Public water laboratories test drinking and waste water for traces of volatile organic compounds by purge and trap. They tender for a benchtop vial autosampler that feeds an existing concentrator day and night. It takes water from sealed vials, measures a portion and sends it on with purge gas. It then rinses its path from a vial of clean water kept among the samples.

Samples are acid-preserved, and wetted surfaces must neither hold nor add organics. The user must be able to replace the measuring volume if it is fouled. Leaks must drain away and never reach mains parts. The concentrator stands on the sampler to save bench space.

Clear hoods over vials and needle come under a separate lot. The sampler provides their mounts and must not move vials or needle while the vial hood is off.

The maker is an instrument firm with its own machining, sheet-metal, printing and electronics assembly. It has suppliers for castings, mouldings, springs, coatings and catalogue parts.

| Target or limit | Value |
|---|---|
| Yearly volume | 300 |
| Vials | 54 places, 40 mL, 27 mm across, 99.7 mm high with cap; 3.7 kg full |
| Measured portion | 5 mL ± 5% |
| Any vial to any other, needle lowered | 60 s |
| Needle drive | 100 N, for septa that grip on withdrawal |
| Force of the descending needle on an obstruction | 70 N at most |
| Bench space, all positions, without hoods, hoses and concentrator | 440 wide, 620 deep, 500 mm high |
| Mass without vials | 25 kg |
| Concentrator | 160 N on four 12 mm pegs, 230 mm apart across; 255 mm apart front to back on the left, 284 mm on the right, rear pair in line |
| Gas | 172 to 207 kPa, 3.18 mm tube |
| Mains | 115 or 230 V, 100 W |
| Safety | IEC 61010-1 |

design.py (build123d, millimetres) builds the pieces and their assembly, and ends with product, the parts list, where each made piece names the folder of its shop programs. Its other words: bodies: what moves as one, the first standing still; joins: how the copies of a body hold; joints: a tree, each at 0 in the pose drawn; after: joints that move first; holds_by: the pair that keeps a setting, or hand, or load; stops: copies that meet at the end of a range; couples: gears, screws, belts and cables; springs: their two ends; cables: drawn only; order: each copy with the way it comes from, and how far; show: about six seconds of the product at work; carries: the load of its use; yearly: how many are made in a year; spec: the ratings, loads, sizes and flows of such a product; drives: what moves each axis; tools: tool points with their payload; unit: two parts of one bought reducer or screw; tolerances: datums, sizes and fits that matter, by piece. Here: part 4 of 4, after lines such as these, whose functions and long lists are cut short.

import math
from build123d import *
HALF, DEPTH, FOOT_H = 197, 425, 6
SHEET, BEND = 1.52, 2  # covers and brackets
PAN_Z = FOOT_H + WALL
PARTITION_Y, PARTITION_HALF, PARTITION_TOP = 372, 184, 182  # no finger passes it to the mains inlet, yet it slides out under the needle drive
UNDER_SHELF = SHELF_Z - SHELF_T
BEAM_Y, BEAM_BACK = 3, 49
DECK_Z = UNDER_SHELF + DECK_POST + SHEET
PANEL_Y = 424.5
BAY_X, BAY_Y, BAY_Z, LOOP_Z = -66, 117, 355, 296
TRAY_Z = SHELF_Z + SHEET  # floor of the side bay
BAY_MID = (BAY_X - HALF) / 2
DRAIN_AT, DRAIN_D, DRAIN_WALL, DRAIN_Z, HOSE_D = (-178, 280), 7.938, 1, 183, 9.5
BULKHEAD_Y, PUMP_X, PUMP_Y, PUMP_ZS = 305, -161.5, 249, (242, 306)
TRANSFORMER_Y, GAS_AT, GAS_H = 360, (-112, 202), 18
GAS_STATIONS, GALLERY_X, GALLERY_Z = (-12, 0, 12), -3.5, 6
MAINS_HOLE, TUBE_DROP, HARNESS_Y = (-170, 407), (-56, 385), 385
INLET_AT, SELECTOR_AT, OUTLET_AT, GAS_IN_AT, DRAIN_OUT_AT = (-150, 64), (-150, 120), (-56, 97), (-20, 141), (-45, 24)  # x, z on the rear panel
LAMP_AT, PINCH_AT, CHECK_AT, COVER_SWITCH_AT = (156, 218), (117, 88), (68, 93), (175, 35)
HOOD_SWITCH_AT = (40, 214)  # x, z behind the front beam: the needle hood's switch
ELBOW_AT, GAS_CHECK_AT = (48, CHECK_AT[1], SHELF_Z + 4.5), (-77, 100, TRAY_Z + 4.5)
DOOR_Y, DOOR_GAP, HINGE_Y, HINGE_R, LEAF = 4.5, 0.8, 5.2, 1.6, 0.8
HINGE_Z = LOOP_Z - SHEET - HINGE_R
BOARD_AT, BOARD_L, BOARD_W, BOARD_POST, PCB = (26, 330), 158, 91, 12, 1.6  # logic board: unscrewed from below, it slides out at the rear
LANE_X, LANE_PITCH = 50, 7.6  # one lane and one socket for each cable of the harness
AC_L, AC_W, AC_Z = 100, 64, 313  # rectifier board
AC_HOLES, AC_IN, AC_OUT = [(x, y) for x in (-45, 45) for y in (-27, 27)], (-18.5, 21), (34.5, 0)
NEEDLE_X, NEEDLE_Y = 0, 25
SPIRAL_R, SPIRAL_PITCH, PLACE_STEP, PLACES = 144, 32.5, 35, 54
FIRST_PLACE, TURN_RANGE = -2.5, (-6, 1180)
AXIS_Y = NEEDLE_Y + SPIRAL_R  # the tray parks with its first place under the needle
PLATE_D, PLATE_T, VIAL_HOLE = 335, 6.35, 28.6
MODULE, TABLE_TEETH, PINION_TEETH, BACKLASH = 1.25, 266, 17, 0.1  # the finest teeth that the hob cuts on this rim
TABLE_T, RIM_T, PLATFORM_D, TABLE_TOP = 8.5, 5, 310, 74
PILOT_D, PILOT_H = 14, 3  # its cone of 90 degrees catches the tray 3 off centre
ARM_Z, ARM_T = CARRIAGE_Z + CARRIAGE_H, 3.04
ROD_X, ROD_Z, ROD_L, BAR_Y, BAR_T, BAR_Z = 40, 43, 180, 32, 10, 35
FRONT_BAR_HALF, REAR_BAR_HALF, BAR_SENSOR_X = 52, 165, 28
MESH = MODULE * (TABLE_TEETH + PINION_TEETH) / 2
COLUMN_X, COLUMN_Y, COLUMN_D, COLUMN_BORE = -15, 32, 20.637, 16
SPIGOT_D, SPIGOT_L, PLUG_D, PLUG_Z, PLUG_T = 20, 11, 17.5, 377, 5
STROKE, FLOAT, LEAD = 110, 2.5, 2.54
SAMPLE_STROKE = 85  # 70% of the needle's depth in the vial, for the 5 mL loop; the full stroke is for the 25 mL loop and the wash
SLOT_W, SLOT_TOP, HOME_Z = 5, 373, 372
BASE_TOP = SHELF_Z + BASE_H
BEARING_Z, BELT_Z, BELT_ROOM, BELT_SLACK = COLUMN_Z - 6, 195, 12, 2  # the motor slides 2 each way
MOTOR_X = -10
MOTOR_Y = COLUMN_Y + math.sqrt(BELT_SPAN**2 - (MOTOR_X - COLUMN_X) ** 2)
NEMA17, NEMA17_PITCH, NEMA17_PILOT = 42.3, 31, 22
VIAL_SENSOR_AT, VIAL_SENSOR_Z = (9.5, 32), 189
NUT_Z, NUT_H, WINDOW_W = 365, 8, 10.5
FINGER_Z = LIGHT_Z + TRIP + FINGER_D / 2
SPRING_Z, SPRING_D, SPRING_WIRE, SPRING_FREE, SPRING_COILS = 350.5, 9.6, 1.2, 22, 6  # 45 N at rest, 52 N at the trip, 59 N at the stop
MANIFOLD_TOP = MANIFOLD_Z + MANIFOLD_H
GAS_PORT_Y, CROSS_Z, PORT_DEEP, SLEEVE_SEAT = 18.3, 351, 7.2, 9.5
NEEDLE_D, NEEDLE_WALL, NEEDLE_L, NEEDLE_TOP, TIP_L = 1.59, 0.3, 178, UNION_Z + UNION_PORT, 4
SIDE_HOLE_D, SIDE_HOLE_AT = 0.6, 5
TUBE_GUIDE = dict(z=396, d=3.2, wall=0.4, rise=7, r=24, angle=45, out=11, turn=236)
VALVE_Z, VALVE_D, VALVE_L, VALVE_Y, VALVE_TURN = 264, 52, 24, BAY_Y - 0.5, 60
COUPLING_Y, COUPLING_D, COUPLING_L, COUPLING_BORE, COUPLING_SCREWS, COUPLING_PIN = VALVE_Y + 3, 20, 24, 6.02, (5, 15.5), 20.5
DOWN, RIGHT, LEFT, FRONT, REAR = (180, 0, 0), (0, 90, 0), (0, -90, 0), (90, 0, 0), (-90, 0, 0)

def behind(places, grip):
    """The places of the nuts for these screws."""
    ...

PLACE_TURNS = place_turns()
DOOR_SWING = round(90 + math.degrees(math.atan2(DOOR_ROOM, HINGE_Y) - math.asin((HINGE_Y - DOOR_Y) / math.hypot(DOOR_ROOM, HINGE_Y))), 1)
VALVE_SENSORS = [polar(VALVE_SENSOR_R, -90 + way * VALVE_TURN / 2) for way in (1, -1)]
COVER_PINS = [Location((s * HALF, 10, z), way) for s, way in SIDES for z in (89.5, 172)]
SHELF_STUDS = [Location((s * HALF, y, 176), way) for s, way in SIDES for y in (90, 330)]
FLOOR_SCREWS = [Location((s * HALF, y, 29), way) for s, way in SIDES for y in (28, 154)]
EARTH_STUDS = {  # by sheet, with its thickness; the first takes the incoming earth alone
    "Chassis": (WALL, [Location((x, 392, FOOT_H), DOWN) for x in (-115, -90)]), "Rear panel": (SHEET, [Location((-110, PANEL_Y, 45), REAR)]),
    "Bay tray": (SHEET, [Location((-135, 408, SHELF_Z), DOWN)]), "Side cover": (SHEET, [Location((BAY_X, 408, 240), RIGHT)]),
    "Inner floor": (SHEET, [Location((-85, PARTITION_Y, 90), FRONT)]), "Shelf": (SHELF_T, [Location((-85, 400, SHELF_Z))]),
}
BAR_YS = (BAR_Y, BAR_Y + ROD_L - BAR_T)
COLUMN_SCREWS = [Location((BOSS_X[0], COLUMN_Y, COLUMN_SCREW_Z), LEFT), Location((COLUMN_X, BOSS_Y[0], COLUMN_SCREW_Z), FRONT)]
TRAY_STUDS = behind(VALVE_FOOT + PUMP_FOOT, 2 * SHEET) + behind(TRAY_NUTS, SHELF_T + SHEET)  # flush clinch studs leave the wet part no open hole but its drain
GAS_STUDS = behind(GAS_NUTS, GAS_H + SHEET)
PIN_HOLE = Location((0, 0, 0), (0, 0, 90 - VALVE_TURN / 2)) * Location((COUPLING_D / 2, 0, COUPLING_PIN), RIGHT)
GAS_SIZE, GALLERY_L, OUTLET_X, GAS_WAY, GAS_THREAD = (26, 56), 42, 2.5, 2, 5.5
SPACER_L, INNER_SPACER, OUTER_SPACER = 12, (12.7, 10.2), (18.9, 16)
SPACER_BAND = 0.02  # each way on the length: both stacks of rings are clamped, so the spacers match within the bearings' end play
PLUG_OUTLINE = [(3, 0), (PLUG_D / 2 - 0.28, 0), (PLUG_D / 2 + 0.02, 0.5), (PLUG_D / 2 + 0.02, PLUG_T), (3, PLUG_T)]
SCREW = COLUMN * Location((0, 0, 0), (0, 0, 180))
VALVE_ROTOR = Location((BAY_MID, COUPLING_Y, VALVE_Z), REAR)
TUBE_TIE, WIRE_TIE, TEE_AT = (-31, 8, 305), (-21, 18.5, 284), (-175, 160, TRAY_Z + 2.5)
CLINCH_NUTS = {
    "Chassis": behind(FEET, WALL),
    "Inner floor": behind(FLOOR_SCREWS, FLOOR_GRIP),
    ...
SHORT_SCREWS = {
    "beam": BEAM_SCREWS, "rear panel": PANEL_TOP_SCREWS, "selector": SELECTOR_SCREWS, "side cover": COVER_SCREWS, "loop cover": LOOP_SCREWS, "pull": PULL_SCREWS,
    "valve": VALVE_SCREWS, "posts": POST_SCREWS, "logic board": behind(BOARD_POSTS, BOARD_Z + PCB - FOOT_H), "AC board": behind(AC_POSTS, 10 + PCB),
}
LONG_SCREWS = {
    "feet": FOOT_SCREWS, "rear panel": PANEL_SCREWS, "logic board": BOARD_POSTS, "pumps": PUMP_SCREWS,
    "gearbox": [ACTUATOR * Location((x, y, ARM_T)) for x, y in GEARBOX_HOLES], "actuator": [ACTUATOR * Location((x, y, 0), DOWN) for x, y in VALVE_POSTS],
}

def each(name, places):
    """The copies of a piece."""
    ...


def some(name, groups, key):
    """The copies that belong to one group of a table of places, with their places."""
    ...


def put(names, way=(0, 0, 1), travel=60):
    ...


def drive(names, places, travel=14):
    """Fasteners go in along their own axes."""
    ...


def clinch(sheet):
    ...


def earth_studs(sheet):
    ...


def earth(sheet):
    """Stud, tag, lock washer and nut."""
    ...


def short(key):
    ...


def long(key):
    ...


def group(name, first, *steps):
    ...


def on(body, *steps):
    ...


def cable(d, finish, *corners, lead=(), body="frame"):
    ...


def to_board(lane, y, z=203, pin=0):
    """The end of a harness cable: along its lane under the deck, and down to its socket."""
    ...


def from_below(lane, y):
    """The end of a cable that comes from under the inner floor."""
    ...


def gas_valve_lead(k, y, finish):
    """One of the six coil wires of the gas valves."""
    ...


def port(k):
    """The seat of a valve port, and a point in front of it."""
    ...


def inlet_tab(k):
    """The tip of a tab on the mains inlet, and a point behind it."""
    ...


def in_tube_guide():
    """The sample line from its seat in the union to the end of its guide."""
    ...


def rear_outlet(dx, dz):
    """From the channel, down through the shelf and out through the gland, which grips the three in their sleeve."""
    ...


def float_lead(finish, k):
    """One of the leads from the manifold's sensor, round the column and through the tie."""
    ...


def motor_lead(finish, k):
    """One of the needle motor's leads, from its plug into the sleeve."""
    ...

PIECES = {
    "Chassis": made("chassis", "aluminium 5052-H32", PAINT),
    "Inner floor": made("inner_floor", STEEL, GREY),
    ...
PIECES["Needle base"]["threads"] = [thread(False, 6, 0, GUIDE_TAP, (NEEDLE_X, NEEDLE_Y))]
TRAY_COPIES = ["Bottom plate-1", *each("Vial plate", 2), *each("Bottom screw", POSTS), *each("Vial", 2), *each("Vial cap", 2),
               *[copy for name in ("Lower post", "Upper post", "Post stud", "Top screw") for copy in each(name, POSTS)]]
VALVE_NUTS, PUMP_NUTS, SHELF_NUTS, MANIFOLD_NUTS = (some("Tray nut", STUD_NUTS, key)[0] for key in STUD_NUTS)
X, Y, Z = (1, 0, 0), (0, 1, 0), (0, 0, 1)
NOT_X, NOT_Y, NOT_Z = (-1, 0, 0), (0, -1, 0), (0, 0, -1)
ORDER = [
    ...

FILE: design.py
    # The belt goes on slack. The motor's open pulley drops into its loop, and the motor is drawn back until it is taut.
    *group("needle drive", "Needle base-1", put(["Screw bearing outer-1", "Screw bearing inner-1"], Z, 25), put("Bearing shim-1", Z, 20), put("Column dowel-1", X, 8),
           put("Lead screw-1", Z, 50), put("Pulley spacer-1", NOT_Z, 25),
           put("Screw pulley-1", NOT_Z, 25), drive(["Pulley clip-1"], [SCREW * Location((0, 0, 0), LEFT)], 8), put("Pulley screw-1", NOT_X, 25), put("@slider", Z, 55), put("@column", Z, 180),
           drive(each("Column screw", 2), COLUMN_SCREWS, 9), put("Position sensor-2", Y, 6), put("Sensor nut-2", Y, 20), put("Finger-1", X, 12), put("Slot key-1", X, 10), put("Needle manifold-1", X, 10),
           put(each("Manifold screw", 2), X, 18), put("Manifold plug-1", NOT_Y, 5), put("Sleeve barb-1", Z, 8), put("Float sensor-1", X, 12), put("Float sensor screw-1", Y, 8),
           put("Sleeve ferrule-1", NOT_Z, 10), put("Sleeve nut-1", NOT_Z, 8), [{"put": ["Gas sleeve-1"], "from": [0, 0, -1], "travel": 160}], put("Needle ferrule-1", Z, 16),
           put("Needle nut-1", Z, 15), put("@needle tube", Z, 190), put("Union ferrule-1", Z, 5), put("Filter union-1", Z, 10), put("Union ferrule-2", Z, 10), put("Spring nut-1", Z, 10), put("Tube guide-1", Z, 10),
           put("Vial sensor-1", Z, 35), put("Sensor nut-5", Z, 12), [{"put": ["Belt-1"], "in_place": "wound"}], put("@rotor", Z, 35), put(each("Needle motor nut", 4), NOT_Z, 12),
           put(each("Needle motor washer", 4), Z, 5), put(each("Needle motor screw", 4), Z, 23)),
    # loop valve
    *group("actuator", "Actuator plate-1", put(["Valve motor-1", "Valve motor shaft-1"], Y, 25), long("gearbox"), put(["Position sensor-3", "Position sensor-4"], Y, 12),
           put(["Sensor nut-3", "Sensor nut-4"], Y, 14)),
    *group("coupling", "Valve coupling-1", drive(["Coupling pin-1"], [VALVE_ROTOR * PIN_HOLE], 8)),
    *group("valve", "Valve bracket-1", clinch("Valve bracket"), short("loop cover"), put(["Valve body-1", "Valve plug-1"], NOT_Y, 20), short("valve"), put(each("Actuator post", 4), Y, 12), short("posts"), put("@coupling", Y, 35), put("@actuator", Y, 25),
           put(some("Long screw", LONG_SCREWS, "actuator")[0], Y, 75), put(each("Coupling screw", 2), NOT_X, 45), put(each("Loop seal", 2), NOT_Y, 10), put(each("Loop nut", 2), NOT_Y, 10),
           put(each("Tube nut", 2) + each("Line nut", 2), NOT_Y, 10), put("Sample loop-1", NOT_Y, 20)),
    # side bay
    *group("gas", "Gas manifold-1", put(each("Gas valve", 3), Z, 10), put(each("Gas valve screw", 6), Z, 14), put("Gas barb-1", Y, 8), put(each("Restrictor", 3), X, 8)),
    *group("pumps", "Pump bracket-1", clinch("Pump bracket"), put(["Sample pump-1", "Water pump-1"], NOT_X, 70), long("pumps")),
    *group("bulkhead", "Bulkhead-1", put(each("AC standoff", 4), NOT_Y, 12)),
    *group("bay tray", "Bay tray-1", clinch("Bay tray"), drive(each("Tray stud", TRAY_STUDS), TRAY_STUDS, 12), drive(each("Gas manifold stud", GAS_STUDS), GAS_STUDS, 27),
           put("Drain spigot-1", NOT_Z, 10), put(["Dam-1"], Z, 20), put("@bulkhead", Z, 30), earth("Bay tray"), put(each("Rim strip", 3), Z, 8)),
    *group("top", "Shelf-1", clinch("Shelf"), earth("Shelf"), put(each("Transformer nut", 4) + each("Switch nut", 2), NOT_Z, 4), put(each("Deck standoff", 4), NOT_Z, 22),
           put(["Grommet-1", "Edge strip-1"], Z, 8), put("Cover switch-1", Z, 10), put(each("Cover switch screw", 2), Z, 13), put("Pinch valve-1", Z, 10),
           put(each("Pinch valve screw", 2), Z, 20), put(["Check valve-1", "Elbow-1"], Z, 10), put("@needle drive", Z, 30), put(each("Base screw", 4), NOT_Z, 12), put("Needle guide-1", NOT_Z, 16),
           group("beam", "Front beam-1", clinch("Front beam"), put(["Lamp bezel-1", "Lamp lens-1"], NOT_Y, 18), put("Lamp nut-1", Y, 16), put("Cover switch-2", Y, 20), put(each("Hood switch screw", 2), NOT_Y, 15), put(each("Hood switch nut", 2), Y, 12), put(each("Ball stud", 5)[3:], Z, 8), put("Door bumper-1", Z, 5)),
           put("@beam", NOT_Y, 60), short("beam"), put("@bay tray", Z, 30), put(SHELF_NUTS, NOT_Z, 10), put("Mains grommet-1", Z, 8),
           put("@gas", Z, 30), put(MANIFOLD_NUTS, Z, 10), put("@pumps", Z, 60), put(PUMP_NUTS, Z, 150), put("@valve", Z, 60), put(VALVE_NUTS, Z, 100), put(["Tee-1", "Check valve-2"], Z, 10),
           put("Transformer-1", Z, 60), put(each("Transformer screw", 4), Z, 11), put("AC board-1", Y, 10), short("AC board"), put("Tube tie-1", NOT_Y, 10), put("Wire tie-1", NOT_Y, 10)),
    *put("@top", Z, 120), *drive(each("Stud nut", 4), behind(SHELF_STUDS, 0), 8),
    # The floor goes in with the whole carousel drive, and comes out again for service with the shelf left in place.
    *put("@floor", NOT_Y, 400), *drive(each("Floor screw", 4), FLOOR_SCREWS), *drive(each("Cover pin screw", 4), behind(COVER_PINS, 10), 7),
    # logic board, panels and covers
    *group("logic board", "Logic board-1", put(each("Board standoff", 4), NOT_Z, 5), short("logic board")), *put("@logic board", Y, 110), *long("logic board"),
    *group("rear panel", "Rear panel-1", clinch("Rear panel"), earth("Rear panel"), put(["Mains inlet-1", "Voltage selector-1", "Outlet gland-1", "Gas inlet-1", "Drain barb-1"], Y, 35),
           put(each("Inlet screw", 2), Y, 11), short("selector"), put(["Gas inlet nut-1", "Gland nut-1", "Drain barb nut-1"], NOT_Y, 22)),
    *put("@rear panel", Y, 60), *long("rear panel"), *short("rear panel"), *put("Deck-1", Z, 30), *put(each("Deck locator", 4), Z, 12),
    *group("loop cover", "Loop cover-1", put(each("Cover tab", 2), NOT_Z, 20), put(["Hinge fixed leaf-1", "Hinge door leaf-1"], NOT_Y, 25), put("Loop door-1", NOT_Y, 15), put("Door pull-1", NOT_Y, 10), short("pull")),
    *put("@loop cover", Z, 110),  # its two screws are then tightened through the door
    *group("side cover", "Side cover-1", clinch("Side cover"), put(each("Ball stud", 5)[:3], Z, 8), earth("Side cover")),
    *put("@side cover", Z, 170), *short("side cover"),
    # tray
    *group("tray", "Bottom plate-1", put(each("Lower post", 4), Z, 10), put(each("Bottom screw", 4), NOT_Z, 15), put(each("Post stud", 4), Z, 12), put("Vial plate-1", Z, 20),
           put(each("Upper post", 4), Z, 12), put("Vial plate-2", Z, 10), put(each("Top screw", 4), Z, 15), put(each("Vial", 2), Z, 80), put(each("Vial cap", 2), Z, 15)),
    {"put": ["@tray"], "path": [[0, 0, PILOT_H + 0.5], [0, -360, 0]]},
]

SPIRAL_RATIO = -SPIRAL_PITCH / 360
COLUMN_AT = [COLUMN_X, COLUMN_Y]
BLACK, CLEAR_TUBE, EARTH, MAINS_CORES = "black rubber", "#d5d8d6 plastic", "#7fa32b plastic", ("#6b4226 plastic", "#2b55b0 plastic")
GAS_Z, GAS_OUT = TRAY_Z + GALLERY_Z, GAS_AT[0] + GAS_SIZE[0] / 2 + 7
BARB_X, BARB_Y = PUMP_X - 14, PUMP_Y - 34
BUNDLE_END = DEPTH + 70  # waste, water and bottle gas run on 2 m, to the drain and the rinse bottle; they are drawn cut short
AC_IN_X, AC_OUT_X, AC_FACE = BAY_MID + AC_IN[0], BAY_MID + AC_OUT[0], BULKHEAD_Y + 10 + PCB

# Mains, 115 or 230 V, 1 A: inlet with switch and 2 A fuse, selector, transformer of 100 VA; the tabs take fully insulated receptacles.
# Earth goes to a stud of its own in the chassis, and from a second one to the inner floor, shelf, rear panel, bay tray and side cover.
# 24 V, 1.7 A, unregulated, 29 V at most: transformer, 3.15 A fuse and rectifier on the AC board, then socket 16 of the logic board. The loads take 1.5 A.
# 5 V, 0.5 A: step-down converter on the logic board. Each of these has the socket of its lane:
#   0 needle motor, driver A2 set to 0.45 A      1 float sensor and 2 needle home, inputs      3 vial sensor, input
#   4 carousel motor, driver A1 set to 1 A       5 encoder and 6 carriage home, inputs         7 valve motor, driver A3 set to 1 A
#   8 and 9 valve sensors, inputs       10 sample pump and 11 water pump, 0.25 A each, transistors
#   12 gas valves and 13 pinch valve, transistors      14 lamp, on 24 V
#   15 cover switches of vial hood and needle hood, in series: either one, open, takes the enable from the drivers of needle and carousel. There are no brakes and no stop button.
# Plugs differ in series or pin count wherever their pin-outs differ: Micro-Fit for supply and cover switches, PH for float sensor, gas valves, lamp and valve motor, XH for the rest.
# The valve motor has the only PH plug of four ways, so that no other motor gets onto its socket, which the cover switches don't disable.
# Home of the carousel: back until the carriage's switch closes, then out to the encoder's index, which is set half a turn from there.
# The pumps run one way, in at the lower barb and out at the upper: the sample pump draws from the tee, the water pump feeds it.
# The cores of a sheathed cable and the plugs at its ends are not drawn
CABLES = [
    *[cable(2.2, finish, *inlet_tab(k), *inlet_tab(3 + k)[::-1]) for k, finish in enumerate(MAINS_CORES)],
    *[cable(2.2, finish, *inlet_tab(5 + k), (SELECTOR_AT[0] + x, PANEL_Y - 42, SELECTOR_AT[1]), (SELECTOR_AT[0] + x, PANEL_Y - 14, SELECTOR_AT[1])) for k, (finish, x) in enumerate(zip(MAINS_CORES, (-4, 4)))],
    cable(4, BLACK, (INLET_AT[0] - 10.5, 416, SELECTOR_AT[1]), (-180, 416, SELECTOR_AT[1]), (-180, 416, 80), (-180, 388, 80), (-180, 388, 135),  # a drip loop, beside the inlet
          (*MAINS_HOLE, 170), (*MAINS_HOLE, 257), (-148, TRANSFORMER_Y + 30, 257)),
    cable(2.5, EARTH, *inlet_tab(2), (-148, 383, 22), (-119, 392, PAN_Z + 1.3)),
    cable(2.5, EARTH, (-90, 396, PAN_Z + 1.3), (-90, 406, 20), (-92, 415, 38), (-106, PANEL_Y - SHEET - 1.3, 45)),
    cable(2.5, EARTH, (-90, 388, PAN_Z + 1.3), (-88, 380, 24), (-85, 380, 70), (-85, PARTITION_Y + SHEET + 1.3, 86)),
    cable(2.5, EARTH, (-86, 392, PAN_Z + 1.3), (-72, 396, 20), (-72, 400, 180), (-81, 400, UNDER_SHELF - 1.3)),
    cable(2.5, EARTH, (-114, PANEL_Y - SHEET - 1.3, 45), (-128, 412, 50), (-128, 408, 160), (MAINS_HOLE[0] + 3.4, 408, 160), (MAINS_HOLE[0] + 3.4, 408, 228), (-148, 408, 228), (-148, 408, 207), (-139, 408, TRAY_Z + 1.3)),
    cable(2.5, EARTH, (-131, 408, TRAY_Z + 1.3), (-112, 408, 204), (-112, 408, 320), (-84, 408, 320), (-76, 408, 265), (BAY_X - SHEET - 1.3, 408, 244)),
    cable(4, "#d8b020 plastic", (AC_IN_X, TRANSFORMER_Y - 25, TRAY_Z + 64), (AC_IN_X, TRANSFORMER_Y - 25, AC_Z - AC_IN[1]), (AC_IN_X, AC_FACE, AC_Z - AC_IN[1])),
    cable(4, "red plastic", (AC_OUT_X, AC_FACE, AC_Z), (AC_OUT_X, 345, AC_Z), (-82, 345, 280), (-82, 345, 208.8), (-50, 345, 208.8), (-50, 280, 208.8), *to_board(16, 280, 208.8)),
    *[motor_lead(finish, k) for k, finish in enumerate(("#6b4226 plastic", "red plastic", "#e07a1c plastic", "#d8b020 plastic", "#3f9a45 plastic", "#2b55b0 plastic", BLACK, "white plastic"))],
    cable(4, BLACK, (-58, 74, 222), (-58, 74, 202), (-58, 136, 202), *to_board(0, 136)),
    *[float_lead(finish, k) for k, finish in enumerate(("#2f86c8 plastic", "#d03050 plastic", "white plastic"))],
    cable(2.6, BLACK, (COLUMN_X, COLUMN_Y + 26.2, HOME_Z), (COLUMN_X, 68, HOME_Z), (COLUMN_X - 2, 66, 350), (-20, 50, 320), (-28, 48, 230), (-43, 48, 218), (-43, 122, 208), *to_board(2, 122, 208)),
    cable(2.6, BLACK, (*VIAL_SENSOR_AT, VIAL_SENSOR_Z + 32), (*VIAL_SENSOR_AT, 230), (28, 40, 230), (28, 55, 203), (28, 112, 203), *to_board(3, 112)),
    cable(4, BLACK, (120, 270, 26), (120, 310, 48), *from_below(4, 345), lead=on("carriage", ((0, AXIS_Y + MESH - NEMA17 / 2 - 5, 26.5), NOT_Y), ((30, 292, 25), (1, -0.5, 0))) + on("frame", ((90, 225, 22), (1, 0, 0)))),
    cable(3, BLACK, (140, 250, 20), (140, 305, 48), *from_below(5, 352), lead=on("carriage", ((-17, AXIS_Y + 11, 27), (0, 1, 0)), ((20, AXIS_Y + 30, 22), (1, 0, -0.1))) + on("frame", ((100, 165, 15), (1, 0, 0)))),
    cable(2.6, BLACK, (BAR_SENSOR_X, BAR_YS[1] + 18, ROD_Z), (BAR_SENSOR_X, 232, ROD_Z), (60, 232, 54), (LANE_X + 6 * LANE_PITCH, 232, 54), (LANE_X + 6 * LANE_PITCH, HARNESS_Y, 54), from_below(6, 0)[-1]),
    cable(4, BLACK, (BAY_MID + NEMA17 / 2, 208, VALVE_Z), (-80, 208, VALVE_Z), (-80, 236, 240), (-80, 236, 208.8), *to_board(7, 236, 208.8)),
    *[cable(2.6, BLACK, (BAY_MID + x, COUPLING_Y + COUPLING_PIN + 20.7, VALVE_Z + z), (BAY_MID + x, 173.5, VALVE_Z + z), (BAY_MID + x, 173.5 - 4 * k, 218), (-90, 173.5 - 4 * k, 218), (-78, 173.5 - 4 * k, 208), *to_board(8 + k, 173.5 - 4 * k, 208))
      for k, (x, z) in enumerate(VALVE_SENSORS)],
    *[cable(3, "red plastic", (PUMP_X + 60, PUMP_Y + 4 * k, z), (-86 + 5 * k, PUMP_Y + 4 * k, z), (-86 + 5 * k, PUMP_Y + 10 * k, 208.8), *to_board(10 + k, PUMP_Y + 10 * k, 208.8)) for k, z in enumerate(PUMP_ZS)],
    *[gas_valve_lead(k, GAS_AT[1] + y + dy, finish) for k, (y, dy, finish) in enumerate((y, *lead) for y in GAS_STATIONS for lead in ((-1.5, "red plastic"), (1.5, BLACK)))],
    cable(3, "red plastic", (PINCH_AT[0], PINCH_AT[1] + 8, 203), (PINCH_AT[0], 110, 203), *to_board(13, 110)),
    cable(3, "red plastic", (LAMP_AT[0], BEAM_Y + 14, LAMP_AT[1]), (LAMP_AT[0], 40, LAMP_AT[1]), *to_board(14, 70)),
    # the two cover switches in series: board to vial hood's, on to needle hood's, and back to the board
    cable(1.8, "#c0202c plastic", (COVER_SWITCH_AT[0] + 8, 40, 198), (COVER_SWITCH_AT[0] + 8, 52, 198), (190, 76, 212), (188, 88, 210), (172, 98, 208), *to_board(15, 125, 208, 0.5)),
    cable(1.8, "#c0202c plastic", (COVER_SWITCH_AT[0], 40, 198), (COVER_SWITCH_AT[0], 52, 198), (HOOD_SWITCH_AT[0], 52, 201), (HOOD_SWITCH_AT[0], 7.5, 201), (HOOD_SWITCH_AT[0], 7.5, HOOD_SWITCH_AT[1] - 5)),
    cable(1.8, "#c0202c plastic", (HOOD_SWITCH_AT[0] + 8, 7.5, HOOD_SWITCH_AT[1] - 5), (HOOD_SWITCH_AT[0] + 8, 7.5, 201), (HOOD_SWITCH_AT[0] + 8, 40, 201), *to_board(15, 40, 208, -0.5)),
    # tubes: sleeve gas, sample, transfer gas, transfer line, pumps, waste, gas and water supplies
    cable(3.2, "#1437b4 plastic", (GAS_OUT, GAS_AT[1] - 12, GAS_Z), (GAS_CHECK_AT[0], GAS_AT[1] - 12, GAS_Z), (GAS_CHECK_AT[0], 130, GAS_CHECK_AT[2]), Vector(GAS_CHECK_AT) + (0, 11, 0)),
    cable(3.2, "#1437b4 plastic", (-37.5, 15.5, 236), (-37.5, 15.5, 222), (GAS_CHECK_AT[0], 42, 222), (GAS_CHECK_AT[0], 76, GAS_CHECK_AT[2]), Vector(GAS_CHECK_AT) - (0, 11, 0),  # no sample passes back
          lead=on("manifold", ((NEEDLE_X, GAS_PORT_Y, MANIFOLD_TOP + 7), Z), ((-31, 17, 406), NOT_X), ((-59, 13, 369), NOT_Z))
          + on("frame", ((TUBE_TIE[0] - 1, TUBE_TIE[1] + 0.8, TUBE_TIE[2] + 1), (0.55, 0, -1)), ((-27.5, 12, 276), (-0.05, 0.1, -1)))),
    cable(1.6, "#d9c48f plastic", (-34.5, 14.5, 238), (-34.5, 14.5, 228), (-80, 30, 228), (port(4)[0][0], 45, 228), (port(4)[0][0], 60, port(4)[0][2]), port(4)[0],
          lead=on("manifold", *in_tube_guide(), ((-25, 0, 429), (-0.8, -0.42, -0.4)), ((-49, -10, 384), (-0.03, 0.03, -1)))
          + on("frame", ((TUBE_TIE[0] + 1.2, TUBE_TIE[1] - 1, TUBE_TIE[2] + 2), (0.5, 0.05, -1)), ((-24.5, 10, 274), (-0.05, 0.1, -1)))),
    cable(3.2, CLEAR_TUBE, *port(1), (-78, 72, port(1)[0][2]), (-74, GAS_AT[1], 250), (-74, GAS_AT[1], GAS_Z), (GAS_OUT, GAS_AT[1], GAS_Z)),
    cable(1.6, "nickel", *port(2), (-150, 72, 232), (-64, 72, 232), (-64, 100, 218), (-52, 161, DECK_Z + 1), (-54, 342, DECK_Z + 1), (-57, 405, DECK_Z + 1), (-60, 412, 228), (-62, 432, 228)),
    cable(3.2, CLEAR_TUBE, *port(5), (port(5)[0][0], 72, 215), (-186, 72, 215), (-186, 125, 205), (TEE_AT[0], 135, TEE_AT[2]), (TEE_AT[0], TEE_AT[1] - 9, TEE_AT[2])),
    cable(3.2, CLEAR_TUBE, (TEE_AT[0], TEE_AT[1] + 9, TEE_AT[2]), (TEE_AT[0], 188, TEE_AT[2]), (BARB_X, 188, PUMP_ZS[0] - 12), (BARB_X, BARB_Y, PUMP_ZS[0] - 12)),
    cable(3.2, CLEAR_TUBE, (TEE_AT[0] + 9, TEE_AT[1], TEE_AT[2]), (-153, TEE_AT[1], TEE_AT[2]), (-153, 175, 222), (BARB_X, 175, 240), (BARB_X, 175, PUMP_ZS[1] + 12), (BARB_X, BARB_Y, PUMP_ZS[1] + 12)),
    cable(3.2, CLEAR_TUBE, (BARB_X, BARB_Y, PUMP_ZS[0] + 12), (BARB_X, 196, PUMP_ZS[0] + 12), (-165, 182, 215), (-150, 155, 208.8), (30, 155, 208.8), Vector(ELBOW_AT) + (0, 14, 0), Vector(ELBOW_AT) + (0, 7, 0)),
    cable(3.2, CLEAR_TUBE, Vector(ELBOW_AT) + (7, 0, 0), (CHECK_AT[0] - 11, CHECK_AT[1], 199.5)),
    cable(3.2, CLEAR_TUBE, (CHECK_AT[0] + 11, CHECK_AT[1], 199.5), (85, CHECK_AT[1], 199.5), (94, PINCH_AT[1] - 2, 201), (PINCH_AT[0] - 16, PINCH_AT[1] - 2, 201)),
    cable(3.2, CLEAR_TUBE, (PINCH_AT[0] + 16, PINCH_AT[1] - 2, 201), (146, PINCH_AT[1] - 2, 201), (146, 180, 197), (TUBE_DROP[0] + 2, 180, 197), (TUBE_DROP[0] + 2, 290, 197), *rear_outlet(2, 2)),
    cable(3.2, CLEAR_TUBE, (BARB_X, BARB_Y, PUMP_ZS[1] - 12), (BARB_X, 190, PUMP_ZS[1] - 12), (-78, 190, PUMP_ZS[1] - 12), (-76, 290, 280), (-76, 290, 208.8), (TUBE_DROP[0] - 6, 300, 208.8), (TUBE_DROP[0] - 6, 325, 204.5), *rear_outlet(-2, 2)),
    cable(3.2, CLEAR_TUBE, (GAS_OUT, GAS_AT[1] + 12, GAS_Z), (-84, GAS_AT[1] + 12, GAS_Z), (-74, GAS_AT[1] + 12, 208.8), (TUBE_DROP[0] - 2, GAS_AT[1] + 12, 208.8), *rear_outlet(-2, -2)),
    cable(3.2, CLEAR_TUBE, (GAS_AT[0] + GALLERY_X, GAS_AT[1] + GAS_SIZE[1] / 2 + 7, GAS_Z), (GAS_AT[0] + GALLERY_X, 272, GAS_Z), (-90, 272, 208.8), (TUBE_DROP[0] + 2, 272, 208.8), (TUBE_DROP[0] + 2, TUBE_DROP[1] + 2, 208.5),
          (TUBE_DROP[0] + 2, TUBE_DROP[1] + 2, 165), (GAS_IN_AT[0], 387, GAS_IN_AT[1]), (GAS_IN_AT[0], PANEL_Y - 14, GAS_IN_AT[1])),

    cable(11.9, "white plastic", (OUTLET_AT[0], PANEL_Y - 9, OUTLET_AT[1]), (OUTLET_AT[0], BUNDLE_END, OUTLET_AT[1])),
    # the bay's drain, falling all the way to its barb in the rear panel
    cable(HOSE_D, CLEAR_TUBE, (*DRAIN_AT, DRAIN_Z), (*DRAIN_AT, 26), (DRAIN_OUT_AT[0], 330, DRAIN_OUT_AT[1]), (DRAIN_OUT_AT[0], PANEL_Y - 20, DRAIN_OUT_AT[1])),
]

FLOWS = [
    {"of": "water", "bar": 2, "in": [NEEDLE_X, NEEDLE_Y, NEEDLE_TOP - NEEDLE_L + TIP_L + SIDE_HOLE_AT], "out": [NEEDLE_X, NEEDLE_Y, TUBE_GUIDE["z"] + 2], "bore": 0.9},
    {"of": "helium", "bar": 2, "in": [GAS_AT[0] + GALLERY_X, GAS_AT[1] + GAS_SIZE[1] / 2 + 5, GAS_Z], "out": [GAS_AT[0] + GALLERY_X, GAS_AT[1] + GAS_STATIONS[0], TRAY_Z + GAS_H + 1], "bore": 1.5},
]

product = {
    "name": "Vial autosampler for purge and trap",
    "yearly": 300,
    "pieces": PIECES,
    "bodies": {
        "frame": ["Chassis-1"],
        "carriage": ["Carriage-1", "Home target-1", *each("Arm dowel", 2), *each("Rod bush", 4), *each("Spindle bearing outer", 2), "Outer spacer-1", "Motor arm-1", *each("Arm screw", 4), *each("Carousel motor screw", 4), "Carousel motor-1",
                     "Encoder reader-1", *each("Reader screw", 2)],
        "table": ["Turntable-1", "Spindle-1", *each("Spindle screw", 3), "Key pin-1", *each("Spindle bearing inner", 2), "Inner spacer-1", "Encoder ring-1", "Spindle nut-1", *TRAY_COPIES],
        "pinion": ["Pinion-1", "Pinion screw-1", "Carousel motor shaft-1"],
        "nut": ["Lead nut-1", "Finger-1"],
        "manifold": [f"{name}-1" for name in ("Needle manifold", "Needle slider", "Float spring", "Slot key", "Manifold plug", "Sleeve barb", "Float sensor", "Float sensor screw", "Needle", "Needle tip", "Needle ferrule",
                                              "Needle nut", "Filter union", "Spring nut", "Tube guide", "Gas sleeve", "Sleeve ferrule", "Sleeve nut")] + each("Manifold screw", 2) + each("Union ferrule", 2),
        "screw": ["Lead screw-1", "Screw bearing inner-1", "Pulley spacer-1", "Screw pulley-1", "Pulley screw-1", "Pulley clip-1"],
        "needle rotor": ["Needle motor shaft-1", "Motor pulley-1", "Pulley screw-2"],
        "valve plug": ["Valve coupling-1", "Valve plug-1", "Valve motor shaft-1", "Coupling pin-1", *each("Coupling screw", 2)],
        "door": ["Loop door-1", "Hinge door leaf-1", "Door pull-1", *some("Short screw", SHORT_SCREWS, "pull")[0]],
    },
    "joins": [
        *[[nut, f"{sheet}-1", "press"] for sheet in CLINCH_NUTS for nut in some("Clinch nut", CLINCH_NUTS, sheet)[0]],
        *[[copy, f"{host}-1", "press"] for name, count, host in (
            ("Cover pin", 4, "Chassis"), ("Clinch stud", 4, "Chassis"), ("AC standoff", 4, "Bulkhead"), ("Deck standoff", 4, "Shelf"), ("Transformer nut", 4, "Shelf"),
            ("Switch nut", 2, "Shelf"), ("Rod bush", 4, "Carriage"), ("Key pin", 1, "Turntable"), ("Column plug", 1, "Column"), ("Top bush", 1, "Column plug"),
            ("Tray stud", TRAY_STUDS, "Bay tray"), ("Gas manifold stud", GAS_STUDS, "Bay tray"), ("Home target", 1, "Carriage"), ("Arm dowel", 2, "Carriage"), ("Column dowel", 1, "Needle base"),
            ("Coupling pin", 1, "Valve coupling"), ("Motor plug", 1, "Needle motor"), ("Lamp lens", 1, "Lamp bezel")) for copy in each(name, count)],
        *[[stud, f"{sheet}-1", "press"] for sheet in EARTH_STUDS for stud in earth_studs(sheet)], *[[strip, "Bay tray-1", "clamp"] for strip in each("Rim strip", 3)],
        *[[f"{name}-1", "Bay tray-1", "weld"] for name in ("Dam", "Bulkhead", "Drain spigot")],  # TIG, sealing all along
        ["Rating plate-1", "Inner floor-1", "glue"], ["Rating plate-2", "Chassis-1", "glue"], ["Door bumper-1", "Front beam-1", "glue"],
        ["Hinge fixed leaf-1", "Loop cover-1", "weld"], ["Hinge door leaf-1", "Loop door-1", "weld"], *[[tab, "Loop cover-1", "weld"] for tab in each("Cover tab", 2)],  # spot welds
        ["Needle tip-1", "Needle-1", "braze"],
        ["Tube guide-1", "Spring nut-1", "crimp"], ["Needle ferrule-1", "Needle-1", "crimp"], ["Union ferrule-1", "Needle-1", "crimp"], ["Sleeve ferrule-1", "Gas sleeve-1", "crimp"],
        ["Loop nut-1", "Sample loop-1", "crimp"], ["Loop nut-2", "Sample loop-1", "crimp"],  # collets, which let go when the nuts are undone
        ["Bottom plate-1", "Turntable-1", "rests"], ["Vial-1", "Bottom plate-1", "rests"], ["Vial-2", "Bottom plate-1", "rests"],
    ],
    "joints": [
        {"name": "shift", "type": "slide", "on": "frame", "moves": "carriage", "at": [0, AXIS_Y, ROD_Z], "axis": Y, "range": [SPIRAL_RATIO * turn for turn in TURN_RANGE[::-1]]},
        {"name": "carousel", "type": "hinge", "on": "carriage", "moves": "table", "at": [0, AXIS_Y, ARM_Z], "axis": Z, "range": TURN_RANGE},
        {"name": "pinion", "type": "hinge", "on": "carriage", "moves": "pinion", "at": [0, AXIS_Y + MESH, ARM_Z], "axis": Z},
        {"name": "needle", "type": "slide", "on": "frame", "moves": "nut", "at": [*COLUMN_AT, FINGER_Z], "axis": Z, "range": [-STROKE, 0]},
        {"name": "float", "type": "slide", "on": "nut", "moves": "manifold", "at": [*COLUMN_AT, FINGER_Z], "axis": Z, "range": [0, FLOAT], "after": {"needle": -20}},
        {"name": "screw", "type": "hinge", "on": "frame", "moves": "screw", "at": [*COLUMN_AT, BEARING_Z], "axis": Z},
        {"name": "needle rotor", "type": "hinge", "on": "frame", "moves": "needle rotor", "at": [MOTOR_X, MOTOR_Y, BASE_TOP], "axis": Z},
        {"name": "valve", "type": "hinge", "on": "frame", "moves": "valve plug", "at": [BAY_MID, VALVE_Y, VALVE_Z], "axis": Y, "range": [0, VALVE_TURN]},
        {"name": "door", "type": "hinge", "on": "frame", "moves": "door", "at": [BAY_MID, HINGE_Y, HINGE_Z], "axis": NOT_X, "range": [0, DOOR_SWING], "holds_by": "hand"},
    ],
    "stops": [
        {"joint": "float", "at": 0, "between": ["Lead nut-1", "Needle slider-1"]}, {"joint": "float", "at": FLOAT, "between": ["Lead nut-1", "Needle slider-1"]},
        {"joint": "valve", "at": 0, "between": ["Coupling pin-1", "Actuator post-1"]}, {"joint": "valve", "at": VALVE_TURN, "between": ["Coupling pin-1", "Actuator post-2"]},
        {"joint": "door", "at": 0, "between": ["Loop door-1", "Door bumper-1"]}, {"joint": "door", "at": DOOR_SWING, "between": ["Loop door-1", "Loop cover-1"]},
    ],
    "couples": [
        {"follows": "shift", "drive": "carousel", "ratio": SPIRAL_RATIO, "between": ["Follower-1", "Turntable-1"]},
        {"follows": "pinion", "drive": "carousel", "ratio": -TABLE_TEETH / PINION_TEETH, "between": ["Pinion-1", "Turntable-1"]},
        {"follows": "screw", "drive": "needle", "ratio": -360 / LEAD, "between": ["Lead screw-1", "Lead nut-1"], "unit": True},
        {"follows": "needle rotor", "drive": "screw", "between": ["Motor pulley-1", "Screw pulley-1"], "belt": "Belt-1"},
    ],
    "springs": [{"copy": "Float spring-1", "from": ["manifold", [*COLUMN_AT, SPRING_Z]], "to": ["nut", [*COLUMN_AT, NUT_Z]]}],
    "drives": [
        {"joint": "carousel", "by": ["Carousel motor-1", "Carousel motor shaft-1"], "rated": 1.6, "peak": 3.2, "speed": 36, "brake": False},  # 0.22 N m at 1 A, 15.6 to 1
        {"joint": "needle", "by": ["Needle motor-1", "Needle motor shaft-1"], "rated": 100, "peak": 160, "speed": 20, "brake": False},  # 0.25 N m at 0.45 A, 2 to 3, screw 40% efficient
        {"joint": "valve", "by": ["Valve motor-1", "Valve motor shaft-1"], "rated": 1.15, "peak": 2.3, "speed": 90, "brake": False},  # at 1 A
    ],
    "tools": [{"on": "Bottom plate-1", "at": [0, AXIS_Y, TABLE_TOP + PLATE_T], "payload_kg": 3.7}],
    "carries": [{"on": each("Deck locator", 4), "newtons": 160}],  # the concentrator, at an estimated 16 kg
    "tolerances": {
        **{name: {"datums": [[sum(sizes) / 4, 0, 0]], "features": [{"at": [sum(sizes) / 4, 0, SPACER_L], "place": SPACER_BAND}]}
           for name, sizes in (("Inner spacer", INNER_SPACER), ("Outer spacer", OUTER_SPACER))},
        "Column plug": {"features": [{"at": [PLUG_OUTLINE[2][0], 0, PLUG_T / 2], "size": "js7"}]},  # its press fit is the needle's upper stop
    },
    "cables": CABLES,
    "order": ORDER,
    "show": [
        {"move": {"carousel": PLACE_TURNS[2]}, "seconds": 0.6}, {"move": {"needle": -SAMPLE_STROKE}, "seconds": 1}, {"move": {"valve": VALVE_TURN, "door": 70}, "seconds": 0.6},
        {"move": {"needle": 0}, "seconds": 0.9}, {"move": {"carousel": PLACE_TURNS[-2], "valve": 0, "door": 0}, "seconds": 2.4}, {"move": {"needle": -STROKE}, "seconds": 0.9},
        {"move": {"needle": 0}, "seconds": 0.8},
    ],
    "spec": {"size": [2 * HALF, None, None], "grams": 19100, "volts": 230, "watts": 100, "flows": FLOWS, "loads": [{"joint": "needle", "newtons": 100}]},
}
